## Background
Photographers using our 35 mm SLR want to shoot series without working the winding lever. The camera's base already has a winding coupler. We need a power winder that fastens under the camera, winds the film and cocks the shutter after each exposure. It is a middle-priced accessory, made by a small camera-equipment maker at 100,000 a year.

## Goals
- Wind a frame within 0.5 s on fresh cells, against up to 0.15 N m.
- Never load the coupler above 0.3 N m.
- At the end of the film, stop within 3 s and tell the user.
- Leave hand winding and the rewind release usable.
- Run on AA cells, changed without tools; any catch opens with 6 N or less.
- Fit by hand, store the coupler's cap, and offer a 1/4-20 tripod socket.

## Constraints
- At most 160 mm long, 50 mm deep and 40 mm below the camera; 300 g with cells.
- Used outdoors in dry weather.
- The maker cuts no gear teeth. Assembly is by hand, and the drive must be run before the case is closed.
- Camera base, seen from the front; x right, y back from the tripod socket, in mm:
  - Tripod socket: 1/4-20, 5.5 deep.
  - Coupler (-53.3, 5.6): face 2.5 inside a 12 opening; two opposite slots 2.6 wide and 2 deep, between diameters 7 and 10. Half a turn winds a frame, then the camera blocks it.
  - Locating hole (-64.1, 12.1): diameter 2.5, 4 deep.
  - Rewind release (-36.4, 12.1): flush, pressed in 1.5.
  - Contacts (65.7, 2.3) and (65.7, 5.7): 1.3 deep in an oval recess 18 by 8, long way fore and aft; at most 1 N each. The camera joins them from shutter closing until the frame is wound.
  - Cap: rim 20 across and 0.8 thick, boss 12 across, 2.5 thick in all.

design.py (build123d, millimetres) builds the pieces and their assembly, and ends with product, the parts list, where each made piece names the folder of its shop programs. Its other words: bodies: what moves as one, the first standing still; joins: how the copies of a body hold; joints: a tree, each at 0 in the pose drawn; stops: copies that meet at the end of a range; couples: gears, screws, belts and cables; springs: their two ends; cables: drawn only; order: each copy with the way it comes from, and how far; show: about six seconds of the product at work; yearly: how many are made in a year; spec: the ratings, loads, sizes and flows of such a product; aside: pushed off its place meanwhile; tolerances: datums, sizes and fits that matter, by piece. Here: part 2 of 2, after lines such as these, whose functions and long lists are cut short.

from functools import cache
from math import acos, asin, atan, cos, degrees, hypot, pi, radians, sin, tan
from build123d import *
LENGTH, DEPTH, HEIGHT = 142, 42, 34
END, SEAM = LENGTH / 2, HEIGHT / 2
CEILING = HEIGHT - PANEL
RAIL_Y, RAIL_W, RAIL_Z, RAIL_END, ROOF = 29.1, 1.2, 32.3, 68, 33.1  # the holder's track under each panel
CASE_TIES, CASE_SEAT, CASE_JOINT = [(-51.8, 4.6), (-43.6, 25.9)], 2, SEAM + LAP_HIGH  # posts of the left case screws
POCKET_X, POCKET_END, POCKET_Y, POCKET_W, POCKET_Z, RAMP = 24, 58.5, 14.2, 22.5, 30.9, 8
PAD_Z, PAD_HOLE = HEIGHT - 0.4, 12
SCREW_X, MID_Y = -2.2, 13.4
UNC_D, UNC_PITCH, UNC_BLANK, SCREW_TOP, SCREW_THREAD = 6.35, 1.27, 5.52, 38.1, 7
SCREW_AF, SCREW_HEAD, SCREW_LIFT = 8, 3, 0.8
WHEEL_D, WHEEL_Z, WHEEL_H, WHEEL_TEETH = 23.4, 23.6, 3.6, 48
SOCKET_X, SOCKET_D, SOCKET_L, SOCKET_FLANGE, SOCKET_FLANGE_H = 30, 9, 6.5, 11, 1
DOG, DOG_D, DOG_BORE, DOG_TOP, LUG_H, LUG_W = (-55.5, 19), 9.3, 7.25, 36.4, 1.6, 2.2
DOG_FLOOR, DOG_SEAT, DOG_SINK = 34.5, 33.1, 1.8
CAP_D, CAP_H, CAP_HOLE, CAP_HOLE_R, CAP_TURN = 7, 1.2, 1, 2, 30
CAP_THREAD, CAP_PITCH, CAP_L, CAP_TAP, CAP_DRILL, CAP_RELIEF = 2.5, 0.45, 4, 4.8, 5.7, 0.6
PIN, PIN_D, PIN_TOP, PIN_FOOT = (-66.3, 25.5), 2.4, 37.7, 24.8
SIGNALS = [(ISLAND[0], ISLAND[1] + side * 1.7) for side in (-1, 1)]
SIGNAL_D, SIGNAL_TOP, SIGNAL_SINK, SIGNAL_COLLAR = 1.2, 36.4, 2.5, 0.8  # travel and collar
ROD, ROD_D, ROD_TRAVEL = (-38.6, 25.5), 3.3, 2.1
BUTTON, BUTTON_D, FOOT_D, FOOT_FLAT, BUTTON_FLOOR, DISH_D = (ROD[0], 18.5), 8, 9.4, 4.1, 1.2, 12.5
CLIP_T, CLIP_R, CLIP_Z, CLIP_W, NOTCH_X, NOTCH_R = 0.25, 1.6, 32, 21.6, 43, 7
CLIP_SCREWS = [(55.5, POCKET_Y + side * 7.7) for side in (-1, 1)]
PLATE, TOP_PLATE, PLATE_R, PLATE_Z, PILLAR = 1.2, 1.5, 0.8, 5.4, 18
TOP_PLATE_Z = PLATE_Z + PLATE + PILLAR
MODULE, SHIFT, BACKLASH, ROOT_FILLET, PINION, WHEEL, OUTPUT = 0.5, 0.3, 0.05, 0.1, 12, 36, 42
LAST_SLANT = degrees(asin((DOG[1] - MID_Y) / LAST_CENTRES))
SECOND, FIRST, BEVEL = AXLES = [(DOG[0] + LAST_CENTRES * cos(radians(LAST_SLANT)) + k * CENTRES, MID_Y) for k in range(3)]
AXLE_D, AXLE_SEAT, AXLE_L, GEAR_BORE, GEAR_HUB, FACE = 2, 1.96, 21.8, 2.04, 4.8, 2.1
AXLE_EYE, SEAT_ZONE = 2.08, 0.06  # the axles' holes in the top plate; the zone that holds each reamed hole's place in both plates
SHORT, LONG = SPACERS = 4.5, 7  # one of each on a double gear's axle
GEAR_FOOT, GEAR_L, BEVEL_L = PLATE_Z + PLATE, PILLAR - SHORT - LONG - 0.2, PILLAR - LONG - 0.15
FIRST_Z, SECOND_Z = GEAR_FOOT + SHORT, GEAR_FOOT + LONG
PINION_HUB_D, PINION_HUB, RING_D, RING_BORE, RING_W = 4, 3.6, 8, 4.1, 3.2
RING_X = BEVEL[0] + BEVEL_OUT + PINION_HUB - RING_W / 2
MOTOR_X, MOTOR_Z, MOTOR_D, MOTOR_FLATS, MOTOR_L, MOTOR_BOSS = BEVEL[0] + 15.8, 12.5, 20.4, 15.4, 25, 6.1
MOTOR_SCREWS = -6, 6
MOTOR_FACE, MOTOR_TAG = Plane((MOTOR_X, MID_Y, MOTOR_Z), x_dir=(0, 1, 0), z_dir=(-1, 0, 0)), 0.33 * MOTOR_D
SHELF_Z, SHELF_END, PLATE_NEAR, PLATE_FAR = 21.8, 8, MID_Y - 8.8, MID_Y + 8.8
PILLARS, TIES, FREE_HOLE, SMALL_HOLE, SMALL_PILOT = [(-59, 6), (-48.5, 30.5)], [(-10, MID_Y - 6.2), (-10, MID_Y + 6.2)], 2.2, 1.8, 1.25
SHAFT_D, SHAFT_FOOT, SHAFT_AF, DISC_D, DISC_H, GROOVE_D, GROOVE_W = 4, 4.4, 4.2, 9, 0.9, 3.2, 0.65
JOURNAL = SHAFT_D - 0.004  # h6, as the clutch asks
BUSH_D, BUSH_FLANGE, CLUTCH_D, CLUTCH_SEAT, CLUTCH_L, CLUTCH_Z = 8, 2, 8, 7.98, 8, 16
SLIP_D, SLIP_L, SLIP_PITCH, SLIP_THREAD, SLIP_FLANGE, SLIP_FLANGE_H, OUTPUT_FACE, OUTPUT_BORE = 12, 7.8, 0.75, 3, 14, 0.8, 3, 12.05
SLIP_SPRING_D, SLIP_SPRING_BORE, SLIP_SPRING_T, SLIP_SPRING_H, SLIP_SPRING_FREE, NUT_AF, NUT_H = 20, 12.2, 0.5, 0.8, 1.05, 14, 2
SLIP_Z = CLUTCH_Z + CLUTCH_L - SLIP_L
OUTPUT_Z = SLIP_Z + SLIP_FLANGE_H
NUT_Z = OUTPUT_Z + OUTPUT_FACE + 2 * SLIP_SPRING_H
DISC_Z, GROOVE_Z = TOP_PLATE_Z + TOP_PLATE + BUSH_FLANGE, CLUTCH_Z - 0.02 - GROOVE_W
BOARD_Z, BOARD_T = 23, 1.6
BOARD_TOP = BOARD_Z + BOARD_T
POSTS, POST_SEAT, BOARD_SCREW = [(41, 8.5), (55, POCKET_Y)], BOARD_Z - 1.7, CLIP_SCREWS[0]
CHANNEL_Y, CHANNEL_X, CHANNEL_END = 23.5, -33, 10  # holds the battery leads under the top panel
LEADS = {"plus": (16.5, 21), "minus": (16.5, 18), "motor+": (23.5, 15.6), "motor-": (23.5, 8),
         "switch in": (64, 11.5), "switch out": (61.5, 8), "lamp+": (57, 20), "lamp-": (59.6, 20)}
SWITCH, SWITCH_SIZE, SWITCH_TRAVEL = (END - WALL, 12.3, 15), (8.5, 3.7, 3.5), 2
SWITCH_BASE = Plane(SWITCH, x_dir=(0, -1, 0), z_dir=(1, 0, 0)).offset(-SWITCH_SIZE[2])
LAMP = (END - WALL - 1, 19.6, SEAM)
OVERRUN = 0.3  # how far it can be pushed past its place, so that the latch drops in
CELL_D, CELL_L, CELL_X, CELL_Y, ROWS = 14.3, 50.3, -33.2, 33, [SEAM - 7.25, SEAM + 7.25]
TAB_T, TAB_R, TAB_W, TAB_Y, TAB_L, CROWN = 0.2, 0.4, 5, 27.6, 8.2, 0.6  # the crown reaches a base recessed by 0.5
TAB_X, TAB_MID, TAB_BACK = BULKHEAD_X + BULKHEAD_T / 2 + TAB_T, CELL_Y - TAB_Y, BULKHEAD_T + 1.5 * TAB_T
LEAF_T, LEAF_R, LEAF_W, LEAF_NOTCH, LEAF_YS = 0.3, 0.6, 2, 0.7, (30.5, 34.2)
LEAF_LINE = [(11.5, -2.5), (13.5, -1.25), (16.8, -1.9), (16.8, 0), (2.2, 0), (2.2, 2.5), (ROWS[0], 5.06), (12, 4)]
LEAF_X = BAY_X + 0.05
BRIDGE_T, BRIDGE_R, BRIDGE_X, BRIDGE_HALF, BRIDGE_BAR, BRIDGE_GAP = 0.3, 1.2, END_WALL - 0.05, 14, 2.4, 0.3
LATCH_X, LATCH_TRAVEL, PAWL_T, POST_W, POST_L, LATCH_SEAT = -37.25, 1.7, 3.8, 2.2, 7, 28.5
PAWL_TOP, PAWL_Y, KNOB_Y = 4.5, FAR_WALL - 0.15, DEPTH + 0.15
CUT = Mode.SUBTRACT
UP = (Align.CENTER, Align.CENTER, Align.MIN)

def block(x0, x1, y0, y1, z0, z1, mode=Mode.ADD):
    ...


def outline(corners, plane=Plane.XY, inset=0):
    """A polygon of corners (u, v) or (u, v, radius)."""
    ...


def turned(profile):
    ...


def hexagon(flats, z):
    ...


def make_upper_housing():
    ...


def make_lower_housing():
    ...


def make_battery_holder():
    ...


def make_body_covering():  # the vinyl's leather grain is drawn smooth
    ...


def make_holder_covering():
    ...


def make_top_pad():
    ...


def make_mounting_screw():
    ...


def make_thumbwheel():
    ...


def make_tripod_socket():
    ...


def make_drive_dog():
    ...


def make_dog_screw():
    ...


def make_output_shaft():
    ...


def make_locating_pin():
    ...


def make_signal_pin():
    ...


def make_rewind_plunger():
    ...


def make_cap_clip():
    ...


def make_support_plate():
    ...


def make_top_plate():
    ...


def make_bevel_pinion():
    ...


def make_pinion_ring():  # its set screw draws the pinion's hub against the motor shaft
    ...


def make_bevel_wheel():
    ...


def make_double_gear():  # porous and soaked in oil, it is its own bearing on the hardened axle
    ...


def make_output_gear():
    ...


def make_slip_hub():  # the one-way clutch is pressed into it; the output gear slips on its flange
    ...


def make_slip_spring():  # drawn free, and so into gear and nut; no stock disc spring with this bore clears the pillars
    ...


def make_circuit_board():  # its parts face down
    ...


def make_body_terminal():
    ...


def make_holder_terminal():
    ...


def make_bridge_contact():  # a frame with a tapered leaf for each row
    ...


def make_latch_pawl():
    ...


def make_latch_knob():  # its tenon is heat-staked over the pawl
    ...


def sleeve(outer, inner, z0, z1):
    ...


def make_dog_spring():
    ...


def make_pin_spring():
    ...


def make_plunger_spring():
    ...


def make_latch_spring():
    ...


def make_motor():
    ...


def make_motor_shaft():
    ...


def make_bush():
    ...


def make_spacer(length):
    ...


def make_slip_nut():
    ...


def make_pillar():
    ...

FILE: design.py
def make_e_clip():
    with BuildPart() as clip:
        add(sleeve(7, GROOVE_D, 0, 0.6))
        extrude(outline([(0, -1.35), (1.5, -1.35), (4, -2.2), (4, 2.2), (1.5, 1.35), (0, 1.35)]), 0.6, mode=CUT)
    return clip.part

def pan_screw(d, length, head, high, point):
    with BuildPart() as screw:
        add(turned([(0, -length), (d / 2 - point / 2, -length), (d / 2, point - length), (d / 2, 0), (head / 2, 0), (head / 2, high, high / 2), (0, high)]))
        with Locations((0, 0, high)):
            for turn in (0, 90):
                Box(head / 2, d / 4, high, rotation=(0, 0, turn), mode=CUT)
    return screw.part


def make_set_screw():
    with BuildPart() as screw:
        add(turned([(0, -3), (0.75, -3), (1, -2.75), (1, 0), (0, 0)]))
        extrude(hexagon(0.9, 0), -1.2, mode=CUT)
    return screw.part


def make_switch_body():
    long, wide, high = SWITCH_SIZE
    with BuildPart() as switch:
        Box(long - 0.4, wide - 0.4, high, align=UP)
        block(-long / 2, long / 2, -wide / 2, wide / 2, 0.8, high)
        block(-1.1 - SWITCH_TRAVEL / 2, 1.1 + SWITCH_TRAVEL / 2, -0.85, 0.85, high - 1, high, CUT)
        for x in (-2.5, 0, 2.5):
            block(x - 0.3, x + 0.3, -0.2, 0.2, -3.2, 0)
    return switch.part


def make_switch_lever():
    with BuildPart() as lever:
        block(-1 - SWITCH_TRAVEL / 2, 1 - SWITCH_TRAVEL / 2, -0.75, 0.75, SWITCH_SIZE[2] - 0.95, SWITCH_SIZE[2] + 4)
    return lever.part


def make_lamp():
    with BuildPart() as lamp:
        add(turned([(0, 0), (1.9, 0), (1.9, 1), (1.5, 1), (1.5, 5.16, 1.4), (0, 5.16)]))
        for y in (-1.5, 1):
            block(-0.25, 0.25, y, y + 0.5, -4, 0)
    return lamp.part


def make_cell():
    return turned([(0, 0), (CELL_D / 2, 0, 0.5), (CELL_D / 2, CELL_L - 1.2, 0.5), (2.55, CELL_L - 1.2), (2.55, CELL_L), (0, CELL_L)])


def along_x(x, y, z, way=1):
    return Location((x, y, z), (0, 90 * way, 0))


OUTPUT_TURN = 360 - LAST_SLANT + (180 / PINION * 2 - LAST_SLANT) * PINION / OUTPUT  # brings a gap onto the last pinion's tooth
PAWL_SPRING = (LATCH_X, PAWL_Y - PAWL_T / 2)

if __name__ == "__main__":
    cell, bush, pillar, signal_pin, pin_spring = make_cell(), make_bush(), make_pillar(), make_signal_pin(), make_pin_spring()
    body_terminal, holder_terminal, double_gear, slip_spring = make_body_terminal(), make_holder_terminal(), make_double_gear(), make_slip_spring()
    short_spacer, long_spacer = make_spacer(SHORT), make_spacer(LONG)
    axle = turned([(0, 0), (0.8, 0), (1, 0.2), (1, AXLE_L - 0.2), (0.8, AXLE_L), (0, AXLE_L)])
    chassis_screw, motor_screw = pan_screw(2, 5, 4, 1.6, 0.25), pan_screw(2, 3, 4, 1.6, 0.25)
    housing_screw, case_screw = pan_screw(2.2, 8, 4.2, 1.8, 1.7), pan_screw(2.2, 22, 4.2, 1.8, 1.7)
    small_screw, clip_screw = pan_screw(1.6, 5, 3, 1.3, 1.25), pan_screw(1.6, 3.5, 3, 0.7, 0.4)
    assembly = Compound(children=[
        Location() * make_lower_housing(),  # Lower housing-1
        Location() * make_upper_housing(),  # Upper housing-1
        Location() * make_battery_holder(),  # Battery holder-1
        Location() * make_body_covering(),  # Body covering-1
        Location() * make_holder_covering(),  # Holder covering-1
        Location((0, 0, PAD_Z)) * make_top_pad(),  # Top pad-1
        Location((SCREW_X, MID_Y, SHELF_Z)) * make_mounting_screw(),  # Mounting screw-1
        Location((SCREW_X, MID_Y, WHEEL_Z)) * make_thumbwheel(),  # Thumbwheel-1
        Location((SOCKET_X, MID_Y, 0)) * make_tripod_socket(),  # Tripod socket-1
        Location((*DOG, DOG_SEAT)) * make_drive_dog(),  # Drive dog-1
        Location((*DOG, DOG_FLOOR), CAP_TURN) * make_dog_screw(),  # Dog screw-1

        Location((*DOG, DISC_Z + DISC_H)) * make_dog_spring(),  # Dog spring-1
        Location((*DOG, 0)) * make_output_shaft(),  # Output shaft-1
        Location((*DOG, OUTPUT_Z), OUTPUT_TURN) * make_output_gear(),  # Output gear-1
        Location((*DOG, SLIP_Z)) * make_slip_hub(),  # Slip hub-1
        *[Location((*DOG, NUT_Z - SLIP_SPRING_H), (turn, 0, 0)) * slip_spring for turn in (180, 0)],  # Slip spring
        Location((*DOG, NUT_Z)) * make_slip_nut(),  # Slip nut-1
        Location((*DOG, CLUTCH_Z)) * sleeve(CLUTCH_D, CLUTCH_D - 1, 0, CLUTCH_L),  # Clutch cup-1
        Location((*DOG, CLUTCH_Z)) * sleeve(CLUTCH_D - 1.04, JOURNAL, 0, CLUTCH_L),  # Clutch rollers-1
        Location((*DOG, GROOVE_Z + 0.02)) * make_e_clip(),  # Shaft clip-1
        *[Location((*DOG, z)) * bush for z in (PLATE_Z + PLATE, TOP_PLATE_Z + TOP_PLATE)],  # Bush
        *[Location(at) * double_gear for at in ((*FIRST, FIRST_Z), (*SECOND, SECOND_Z))],  # Double gear
        Location((*BEVEL, 0)) * make_bevel_wheel(),  # Bevel wheel-1
        along_x(*BEVEL, MOTOR_Z, -1) * make_bevel_pinion(),  # Bevel pinion-1
        along_x(RING_X, MID_Y, MOTOR_Z, -1) * make_pinion_ring(),  # Pinion ring-1
        Location((RING_X, MID_Y, MOTOR_Z + RING_D / 2)) * make_set_screw(),  # Set screw-1
        *[Location((*at, PLATE_Z)) * axle for at in AXLES],  # Axle
        *[Location(at) * short_spacer for at in ((*FIRST, GEAR_FOOT), (*SECOND, TOP_PLATE_Z - SHORT))],  # Spacer 4.5 mm
        *[Location(at) * long_spacer for at in ((*FIRST, TOP_PLATE_Z - LONG), (*BEVEL, TOP_PLATE_Z - LONG), (*SECOND, GEAR_FOOT))],  # Spacer 7 mm
        MOTOR_FACE.location * make_motor(),  # Motor-1
        MOTOR_FACE.location * make_motor_shaft(),  # Motor shaft-1
        *[MOTOR_FACE.location * Location((x, 0, PLATE)) * motor_screw for x in MOTOR_SCREWS],  # Motor screw
        Location((0, 0, PLATE_Z)) * make_support_plate(),  # Support plate-1
        Location((0, 0, TOP_PLATE_Z)) * make_top_plate(),  # Top plate-1
        *[Location((*at, PLATE_Z + PLATE)) * pillar for at in PILLARS],  # Pillar
        *[Location((*at, PLATE_Z), (180, 0, 0)) * chassis_screw for at in PILLARS],  # Chassis screw
        *[Location((*at, TOP_PLATE_Z + TOP_PLATE)) * chassis_screw for at in PILLARS],  # Chassis screw
        *[Location((*at, PLATE_Z + PLATE)) * small_screw for at in TIES],  # Tie screw
        *[Location((*at, CASE_SEAT), (180, 0, 0)) * case_screw for at in CASE_TIES],  # Case screw
        *[Location((*at, POST_SEAT), (180, 0, 0)) * housing_screw for at in POSTS],  # Housing screw
        Location((*PIN, 0)) * make_locating_pin(),  # Locating pin-1
        *[Location((*at, 0)) * signal_pin for at in SIGNALS],  # Signal pin
        *[Location((*at, BOARD_TOP)) * pin_spring for at in SIGNALS],  # Pin spring
        Location((0, POCKET_Y, CLIP_Z)) * make_cap_clip(),  # Cap clip-1
        *[Location((*at, CLIP_Z + CLIP_T)) * clip_screw for at in CLIP_SCREWS],  # Clip screw
        Location() * make_rewind_plunger(),  # Rewind plunger-1
        Location((*BUTTON, BUTTON_FLOOR)) * make_plunger_spring(),  # Plunger spring-1
        Location((0, 0, BOARD_TOP), (180, 0, 0)) * make_circuit_board(),  # Circuit board-1
        Location((*BOARD_SCREW, BOARD_Z), (180, 0, 0)) * small_screw,  # Board screw-1
        SWITCH_BASE.location * make_switch_body(),  # Switch body-1
        SWITCH_BASE.location * make_switch_lever(),  # Switch lever-1
        along_x(*LAMP) * make_lamp(),  # Lamp-1
        Plane((LEAF_X, LEAF_YS[0], 0), (0, 0, 1), (1, 0, 0)).location * body_terminal,  # Body terminal-1
        Plane((LEAF_X, LEAF_YS[1], HEIGHT), (0, 0, -1), (1, 0, 0)).location * body_terminal,  # Body terminal-2
        *[Plane((TAB_X, TAB_Y, z), (0, 1, 0), (-1, 0, 0)).location * holder_terminal for z in ROWS],  # Holder terminal
        Plane((BRIDGE_X, CELL_Y, SEAM), (0, 0, 1), (-1, 0, 0)).location * make_bridge_contact(),  # Bridge contact-1
        *[along_x(CELL_X + k * CELL_L, CELL_Y, ROWS[0], -1) * cell for k in (1, 2)],  # Cell
        *[along_x(CELL_X + k * CELL_L, CELL_Y, ROWS[1]) * cell for k in (0, 1)],  # Cell
        Location((LATCH_X, PAWL_Y, SEAM), (90, 0, 0)) * make_latch_pawl(),  # Latch pawl-1
        Location((LATCH_X, KNOB_Y, SEAM), (90, 180, 0)) * make_latch_knob(),  # Latch knob-1
        Location((*PAWL_SPRING, SEAM + PAWL_TOP)) * make_latch_spring(),  # Latch spring-1
    ])


def made(name, material, finish, **more):
    return {name: {"folder": name.lower().replace(" ", "_"), "material": material, "finish": finish, **more}}


def thread(male, d, pitch, z0, z1, x=0):
    return [{"male": male, "d": d, "pitch": pitch, "from": [x, 0, z0], "to": [x, 0, z1]}]


def hinge(name, at, axis=(0, 0, 1), on="frame", **more):
    return {"name": name, "type": "hinge", "on": on, "moves": name, "at": list(at), "axis": list(axis), **more}


def slide(name, at, axis, travel, on="frame", start=0, **more):
    return {"name": name, "type": "slide", "on": on, "moves": name, "at": list(at), "axis": list(axis), "range": [start, travel], **more}


def stops(joint, travel, mover, first, last):
    return [{"joint": joint, "at": at, "between": [mover, other]} for at, other in ((0, first), (travel, last))]


def spring(copy, fixed, moving, at, z0, z1):
    return {"copy": copy, "from": [fixed, [*at, z0]], "to": [moving, [*at, z1]]}


def lead(colour, start, *way, pad, above=False):
    """A wire from a terminal to its pad."""
    end = ([*LEADS[pad], BOARD_TOP], BELOW) if above else ([*LEADS[pad], BOARD_Z], (0, 0, 1))
    return {"d": 1, "finish": colour + " plastic", "through": [["frame", list(at), list(to)] for at, to in (start, *way, end)]}


def close_seats(thick, axle):
    """A plate's reamed holes are placed from its underside, the bush's seat and the farthest axle."""
    return {"datums": [[FIRST[0], MID_Y + 4, 0], [DOG[0] + BUSH_D / 2, DOG[1], thick / 2], [BEVEL[0] + axle / 2, MID_Y, thick / 2]],
            "features": [{"at": [*at, thick / 2], "size": "H7", "position": SEAT_ZONE} for at in (DOG, *AXLES)]}


def put(*copies, way=(0, 0, 1), travel=40):
    return {"put": list(copies), "from": list(way), "travel": travel}


BELOW, LEFT, RIGHT, NEAR, FAR = (0, 0, -1), (-1, 0, 0), (1, 0, 0), (0, -1, 0), (0, 1, 0)
MOTOR = "carbon-brush DC motor FK-130, 6 V, 11000 rpm, 6.8 mN m and 1.5 A at stall, face tapped 2 x M2"
CLUTCH = "drawn cup roller clutch with a bearing at each end HFL0408, 4 x 8 x 8, one-way, 0.34 N m"
SLIDE_SWITCH = "slide switch SPDT, 8.5 x 3.7, 2 mm travel, lever 4"
RATIO = (WHEEL / PINION) ** 3 * OUTPUT / PINION
TAG_X, TAG_Z = LEAF_X + LEAF_LINE[0][1], LEAF_LINE[0][0] + 0.3
BLACK = "#141416 plastic"

product = {
    "name": "Power winder for a 35 mm SLR",
    "yearly": 100000,
    "pieces": {
        **made("Lower housing", "ABS", BLACK), **made("Upper housing", "ABS", BLACK), **made("Battery holder", "ABS", BLACK),
        **made("Body covering", "PVC", "black rubber", flexible=True), **made("Holder covering", "PVC", "black rubber", flexible=True),
        **made("Top pad", "rubber", "black rubber"),
        **made("Mounting screw", "cold-heading steel C10C", "nickel",
               threads=thread(True, UNC_D, UNC_PITCH, SCREW_TOP - SHELF_Z, SCREW_TOP - SHELF_Z - SCREW_THREAD)),
        **made("Thumbwheel", "zinc", "chrome"),
        **made("Tripod socket", "brass C360", "brass", threads=thread(False, UNC_D, UNC_PITCH, 0, SOCKET_L + SOCKET_FLANGE_H)),
        **made("Drive dog", "stainless steel 420", "stainless steel"),
        **made("Dog screw", "cold-heading steel C10C", "nickel", threads=thread(True, CAP_THREAD, CAP_PITCH, -CAP_PITCH, -CAP_L)),
        **made("Output shaft", "case-hardening steel 16MnCr5", "steel", threads=thread(False, CAP_THREAD, CAP_PITCH, DOG_FLOOR - CAP_RELIEF, DOG_FLOOR - CAP_TAP)),
        **made("Output gear", "sintered steel", "steel"), **made("Double gear", "sintered steel", "steel"),
        **made("Bevel wheel", "acetal (POM)", "white plastic"), **made("Bevel pinion", "PA6", "white plastic"),
        **made("Support plate", "steel DC01", "zinc steel"),
        **made("Slip hub", "free-cutting steel 11SMnPb30", "steel", threads=thread(True, SLIP_D, SLIP_PITCH, SLIP_L, SLIP_L - SLIP_THREAD)),
        **made("Slip spring", "spring steel", "phosphated, dark grey", flexible=True),
        **made("Pinion ring", "free-cutting steel 11SMnPb30", "blackened steel",
               threads=[{"male": False, "d": 2, "pitch": 0.4, "from": [RING_D / 2, 0, 0], "to": [RING_BORE / 2, 0, 0]}]),
        **made("Top plate", "steel DC01", "zinc steel"),
        **made("Locating pin", "stainless steel 304", "stainless steel"), **made("Signal pin", "brass C260", "nickel"),
        **made("Cap clip", "stainless spring steel 301", "stainless steel"),
        **made("Rewind plunger", "acetal (POM)", BLACK), **made("Circuit board", "FR4", "green plastic"),
        **made("Body terminal", "phosphor bronze", "nickel", flexible=True), **made("Holder terminal", "phosphor bronze", "nickel"),
        **made("Bridge contact", "stainless spring steel 301", "nickel", flexible=True),
        **made("Latch pawl", "acetal (POM)", BLACK), **made("Latch knob", "acetal (POM)", BLACK, set=True),
        **made("Dog spring", "spring steel", "steel"), **made("Pin spring", "stainless steel 304", "stainless steel"),
        **made("Plunger spring", "spring steel", "steel"), **made("Latch spring", "spring steel", "steel"),
        "Motor": {"bought": MOTOR, "material": "steel", "finish": "zinc steel", "grams": 19,
                  "threads": [t for x in MOTOR_SCREWS for t in thread(False, 2, 0.4, 0, -3, x)]},
        "Motor shaft": {"bought": MOTOR, "material": "steel", "finish": "steel", "grams": 0.27},
        "Clutch cup": {"bought": CLUTCH, "material": "case-hardened sheet steel", "finish": "steel", "grams": 0.7},
        "Clutch rollers": {"bought": CLUTCH, "material": "bearing steel 100Cr6", "finish": "steel", "grams": 0.7},
        "Bush": {"bought": "flanged sintered bush 4 x 8 x 4, flange 12 x 2", "material": "sintered bronze SINT-A50, oil-soaked", "finish": "bronze", "grams": 1.82},
        "Slip nut": {"bought": "thin panel nut M12x0.75, hexagon 14, 2 thick, steel", "material": "steel", "finish": "zinc steel", "grams": 1,
                     "threads": thread(False, SLIP_D, SLIP_PITCH, 0, NUT_H)},
        "Axle": {"bought": "needle roller 2 x 21.8, DIN 5402-3", "material": "hardened bearing steel 100Cr6", "finish": "steel", "grams": 0.54},
        "Pillar": {"bought": "hexagon standoff M2 x 18, female-female, 4 across flats, brass", "material": "brass", "finish": "brass", "grams": 1.7,
                   "threads": thread(False, 2, 0.4, 0, 6) + thread(False, 2, 0.4, PILLAR, PILLAR - 6)},
        **{f"Spacer {length} mm": {"bought": f"plain spacer sleeve for M2, 2.2 x 4 x {length}, brass", "material": "brass", "finish": "brass",
                                   "grams": 0.075 * length} for length in SPACERS},
        "Shaft clip": {"bought": "DIN6799 3.2"},
        "Chassis screw": {"bought": "ISO7045 M2x5"},
        "Motor screw": {"bought": "ISO7045 M2x3"},
        "Set screw": {"bought": "ISO4026 M2x3"},
        "Tie screw": {"bought": "TAPPING 1.6x5"},
        "Board screw": {"bought": "TAPPING 1.6x5"},
        "Housing screw": {"bought": "TAPPING 2.2x8"},
        "Case screw": {"bought": "TAPPING 2.2x22"},
        "Clip screw": {"bought": "low-head screw for plastics 1.6 x 3.5, head 3 x 0.7", "material": "steel", "finish": "nickel", "grams": 0.08,
                       "threads": thread(True, 1.6, -0.64, 0, -3.5)},
        "Switch body": {"bought": SLIDE_SWITCH, "material": "zinc steel", "finish": "zinc steel", "grams": 0.24},
        "Switch lever": {"bought": SLIDE_SWITCH, "material": "pom", "finish": BLACK, "grams": 0.04},
        "Lamp": {"bought": "LED 3", "finish": "red plastic"},
        "Cell": {"bought": "CELL AA", "grams": 23},
    },
    "bodies": {
        "frame": ["Lower housing-1"],
        "thumbwheel": ["Mounting screw-1", "Thumbwheel-1"],
        "motor": ["Motor shaft-1", "Bevel pinion-1", "Pinion ring-1", "Set screw-1"],
        "bevel wheel": ["Bevel wheel-1"], "first gear": ["Double gear-1"], "second gear": ["Double gear-2"],
        "output gear": ["Output gear-1"], "slip hub": ["Slip hub-1", "Slip spring-1", "Slip spring-2", "Slip nut-1", "Clutch cup-1"],
        "shaft": ["Output shaft-1", "Clutch rollers-1", "Shaft clip-1", "Dog screw-1", "Dog spring-1"],
        "dog": ["Drive dog-1"], "plunger": ["Rewind plunger-1"], "near pin": ["Signal pin-1"], "far pin": ["Signal pin-2"],
        "switch": ["Switch lever-1"],
        "holder": ["Battery holder-1", "Holder covering-1", "Holder terminal-1", "Holder terminal-2", "Bridge contact-1", *[f"Cell-{k}" for k in range(1, 5)]],
        "latch": ["Latch pawl-1", "Latch knob-1"],
    },
    "joins": [
        ["Body covering-1", "Upper housing-1", "glue"], ["Body covering-1", "Lower housing-1", "glue"], ["Top pad-1", "Upper housing-1", "glue"],
        ["Holder covering-1", "Battery holder-1", "glue"], ["Switch body-1", "Lower housing-1", "glue"], ["Lamp-1", "Lower housing-1", "glue"],
        ["Mounting screw-1", "Thumbwheel-1", "glue"],  # against rattle; the hexagon carries the torque
        ["Tripod socket-1", "Lower housing-1", "press"], ["Locating pin-1", "Upper housing-1", "press"],  # both knurled
        ["Bevel pinion-1", "Motor shaft-1", "press"], ["Clutch cup-1", "Slip hub-1", "press"],
        ["Clutch rollers-1", "Output shaft-1", "press"],
        ["Bush-1", "Support plate-1", "press"], ["Bush-2", "Top plate-1", "press"], *[[f"Axle-{k}", "Support plate-1", "press"] for k in (1, 2, 3)],
        *[[f"Holder terminal-{k}", "Battery holder-1", "glue"] for k in (1, 2)],
        ["Body terminal-1", "Lower housing-1", "clamp"], ["Body terminal-2", "Upper housing-1", "clamp"],  # each hook grips the wall
        ["Bridge contact-1", "Battery holder-1", "press"],  # barbed
        ["Latch knob-1", "Latch pawl-1", "stake"],
        # thread locker, on metal only
        ["Dog screw-1", "Output shaft-1", "glue"], ["Set screw-1", "Pinion ring-1", "glue"], ["Slip nut-1", "Slip hub-1", "glue"],
        *[[f"Motor screw-{k}", "Motor-1", "glue"] for k in (1, 2)],
        *[[f"Chassis screw-{k + up}", f"Pillar-{k}", "glue"] for k in (1, 2) for up in (0, 2)],
    ],
    "joints": [
        {"name": "thumbwheel", "type": "turn-slide", "on": "frame", "moves": "thumbwheel", "at": [SCREW_X, MID_Y, WHEEL_Z], "axis": [0, 0, 1],
         "range": {"slide": [0, SCREW_LIFT]}},
        hinge("motor", (*BEVEL, MOTOR_Z), RIGHT), hinge("bevel wheel", (*BEVEL, FIRST_Z)), hinge("first gear", (*FIRST, FIRST_Z)),
        hinge("second gear", (*SECOND, SECOND_Z)), hinge("output gear", (*DOG, OUTPUT_Z)),
        hinge("slip hub", (*DOG, OUTPUT_Z), on="output gear", holds_by=["Slip spring-1", "Output gear-1"]),
        hinge("shaft", (*DOG, OUTPUT_Z), on="slip hub", holds_by=["Clutch cup-1", "Clutch rollers-1"]),  # turns one way only
        slide("dog", (*DOG, DOG_SEAT), BELOW, DOG_SINK, on="shaft"),
        slide("plunger", (*ROD, SEAM), (0, 0, 1), ROD_TRAVEL),
        slide("near pin", (*SIGNALS[0], CEILING), BELOW, SIGNAL_SINK), slide("far pin", (*SIGNALS[1], CEILING), BELOW, SIGNAL_SINK),
        slide("switch", SWITCH, NEAR, SWITCH_TRAVEL, holds_by=["Switch body-1", "Switch lever-1"]),
        slide("holder", (0, RAIL_Y, SEAM), RIGHT, 115, start=-OVERRUN, comes_out=True, after={"latch": LATCH_TRAVEL}),
        slide("latch", (*PAWL_SPRING, SEAM), (0, 0, 1), LATCH_TRAVEL, on="holder"),
    ],
    "stops": [
        {"joint": "thumbwheel.slide", "at": 0, "between": ["Mounting screw-1", "Support plate-1"]},
        {"joint": "thumbwheel.slide", "at": SCREW_LIFT, "between": ["Thumbwheel-1", "Upper housing-1"]},
        *stops("dog", DOG_SINK, "Drive dog-1", "Dog screw-1", "Output shaft-1"),
        *stops("plunger", ROD_TRAVEL, "Rewind plunger-1", "Lower housing-1", "Support plate-1"),
        *stops("near pin", SIGNAL_SINK, "Signal pin-1", "Upper housing-1", "Circuit board-1"),
        *stops("far pin", SIGNAL_SINK, "Signal pin-2", "Upper housing-1", "Circuit board-1"),
        *stops("switch", SWITCH_TRAVEL, "Switch lever-1", "Switch body-1", "Switch body-1"),
        *stops("latch", LATCH_TRAVEL, "Latch knob-1", "Battery holder-1", "Battery holder-1"),
        {"joint": "holder", "at": -OVERRUN, "between": ["Battery holder-1", "Upper housing-1"]},
    ],
    "couples": [
        {"follows": "bevel wheel", "drive": "motor", "ratio": PINION / WHEEL, "between": ["Bevel wheel-1", "Bevel pinion-1"]},
        {"follows": "first gear", "drive": "bevel wheel", "ratio": -PINION / WHEEL, "between": ["Double gear-1", "Bevel wheel-1"]},
        {"follows": "second gear", "drive": "first gear", "ratio": -PINION / WHEEL, "between": ["Double gear-2", "Double gear-1"]},
        {"follows": "output gear", "drive": "second gear", "ratio": -PINION / OUTPUT, "between": ["Output gear-1", "Double gear-2"]},
    ],

    "springs": [
        spring("Dog spring-1", "shaft", "dog", DOG, DISC_Z + DISC_H, DOG_SEAT),
        spring("Plunger spring-1", "plunger", "frame", BUTTON, BUTTON_FLOOR, PLATE_Z),
        spring("Pin spring-1", "frame", "near pin", SIGNALS[0], BOARD_TOP, CEILING - SIGNAL_COLLAR),
        spring("Pin spring-2", "frame", "far pin", SIGNALS[1], BOARD_TOP, CEILING - SIGNAL_COLLAR),
        spring("Latch spring-1", "latch", "holder", PAWL_SPRING, SEAM + PAWL_TOP, LATCH_SEAT),
    ],
    "cables": [
        *[lead(colour, ((TAG_X, y, z), LEFT), ((TAG_X - 1, y, 26), (0, 0, 1)), ((-45.5, 29.5, high), LEFT), ((-47.2, 26, high), NEAR),
               ((-43, 22.3, high), RIGHT), ((CHANNEL_X, CHANNEL_Y, high), RIGHT), ((CHANNEL_END, CHANNEL_Y, high), RIGHT), pad=pad, above=True)
          for colour, y, z, high, pad in (("red", LEAF_YS[0], TAG_Z, CEILING - 1.6, "plus"), ("black", LEAF_YS[1], HEIGHT - TAG_Z, CEILING - 0.55, "minus"))],
        lead("red", ((MOTOR_X + MOTOR_L + 2.5, MID_Y + MOTOR_TAG, MOTOR_Z + 1), (0, 0, 1)), pad="motor+"),
        lead("black", ((MOTOR_X + MOTOR_L + 2.5, MID_Y - MOTOR_TAG, MOTOR_Z + 1), (0, 0, 1)), pad="motor-"),
        lead("red", ((SWITCH[0] - 6.2, SWITCH[1], SWITCH[2] + 0.2), (0, 0, 1)), pad="switch in"),
        lead("orange", ((SWITCH[0] - 6.2, SWITCH[1] - 2.5, SWITCH[2] + 0.2), (0, 0, 1)), pad="switch out"),
        lead("yellow", ((LAMP[0] - 4, LAMP[1] - 1.25, SEAM), LEFT), pad="lamp+"),
        lead("blue", ((LAMP[0] - 4, LAMP[1] + 1.25, SEAM), LEFT), pad="lamp-"),
    ],
    "order": [
        {"group": "output", "steps": [{"put": ["Slip hub-1"]}, put("Clutch cup-1", "Clutch rollers-1"), put("Output gear-1"),
                                      put("Slip spring-1"), put("Slip spring-2"), put("Slip nut-1")]},
        {"group": "pinion", "steps": [{"put": ["Bevel pinion-1"]}, put("Pinion ring-1", way=RIGHT)]},
        {"group": "lid", "steps": [{"put": ["Top plate-1"]}, put("Bush-2"), put("Output shaft-1"), put("@output", way=BELOW), put("Shaft clip-1", way=LEFT)]},
        {"group": "chassis", "steps": [
            {"put": ["Support plate-1"]}, put("Motor-1", "Motor shaft-1", way=RIGHT), put("Motor screw-1", "Motor screw-2", way=LEFT, travel=70),
            put("@pinion", way=LEFT, travel=70), put("Set screw-1"), put("Bevel wheel-1", way=LEFT, travel=70), put("Axle-1", "Axle-2", "Axle-3"),
            put("Bush-1"), put("Pillar-1", "Pillar-2"), put("Chassis screw-1", "Chassis screw-2", way=BELOW), put("Spacer 4.5 mm-1", "Spacer 7 mm-3"),
            put("Double gear-1"), put("Double gear-2"), put("Spacer 4.5 mm-2", "Spacer 7 mm-1", "Spacer 7 mm-2"),
            put("@lid"), put("Chassis screw-3", "Chassis screw-4"), put("Dog spring-1"), put("Drive dog-1"), put("Dog screw-1")]},
        {"group": "top", "steps": [
            {"put": ["Upper housing-1"]}, put("Locating pin-1"), put("Cap clip-1"), put("Clip screw-1", "Clip screw-2"),
            {"put": ["Thumbwheel-1"], "path": [[0, 3.4, 0], [0, 0, -30]]}, put("Mounting screw-1", way=BELOW), put("Body terminal-2", way=BELOW),
            put("Signal pin-1", "Signal pin-2", way=BELOW), put("Pin spring-1", "Pin spring-2", way=BELOW),
            put("Circuit board-1", way=BELOW), put("Board screw-1", way=BELOW)]},
        {"group": "pawl", "steps": [{"put": ["Latch pawl-1"]}, put("Latch spring-1")]},
        {"group": "holder", "steps": [
            {"put": ["Battery holder-1"]}, put("Bridge contact-1", way=NEAR), put("Holder terminal-1", "Holder terminal-2", way=NEAR),
            put("@pawl", way=LEFT), put("Latch knob-1", way=FAR), put("Holder covering-1", way=FAR),
            *[put(f"Cell-{k}", way=NEAR) for k in (2, 1, 4, 3)]]},
        {"group": "body", "steps": [
            {"put": ["Lower housing-1"]}, put("Tripod socket-1"), put("Rewind plunger-1"), put("Plunger spring-1"), put("@chassis"),
            put("Tie screw-1", "Tie screw-2"), put("Body terminal-1"), put("Switch body-1", "Switch lever-1"), put("Lamp-1"), put("@top"),
            put("Housing screw-1", "Housing screw-2", "Case screw-1", "Case screw-2", way=BELOW), put("Top pad-1"), put("Body covering-1", way=NEAR)]},
        {"put": ["@holder"]},
        {**put("@body", way=LEFT, travel=115), "aside": {copy: [0, 0, LATCH_TRAVEL] for copy in ("Latch pawl-1", "Latch knob-1")}},
    ],
    "tolerances": {"Support plate": close_seats(PLATE, AXLE_SEAT), "Top plate": close_seats(TOP_PLATE, AXLE_EYE)},
    "spec": {
        "size": [LENGTH, DEPTH, SCREW_TOP], "grams": 260, "volts": 6, "watts": 3.5,  # size without lever and knob; mass with cells
        "mates": [["Mounting screw-1", "1/4-20"], ["Tripod socket-1", "1/4-20"]],
        "work": [{"drive": "motor", "by": "motor", "out": "output gear", "newtons": 150, "rated": 6.8},
                 {"drive": "plunger", "by": "finger", "out": "plunger", "travel": 2, "newtons": 3}],
        "loads": [{"joint": "output gear", "newton_metres": 0.25}, {"on": "Mounting screw-1", "newtons": 100, "way": [0, 0, 1]}],
    },
    "show": [
        {"move": {"thumbwheel.turn": 720, "thumbwheel.slide": SCREW_LIFT, "near pin": 1, "far pin": 1}, "seconds": 1.2},
        {"move": {"switch": SWITCH_TRAVEL, "dog": DOG_SINK}, "seconds": 0.4},
        {"move": {"motor": 180 * RATIO, "dog": 0}, "seconds": 1, "steady": True},
        {"move": {"motor": 360 * RATIO}, "seconds": 1, "steady": True},
        {"move": {"motor": 450 * RATIO, "slip hub": 90}, "seconds": 0.5, "steady": True},  # end of film: the dog stands, the gear slips
        {"light": True, "seconds": 0.5},
        {"move": {"plunger": ROD_TRAVEL}, "seconds": 0.4},
        {"move": {"plunger": 0, "latch": LATCH_TRAVEL}, "seconds": 0.4},
        {"move": {"holder": 70}, "seconds": 0.9},
        {"move": {"holder": 0}, "seconds": 0.7},
        {"move": {"latch": 0}, "seconds": 0.2},
    ],
}
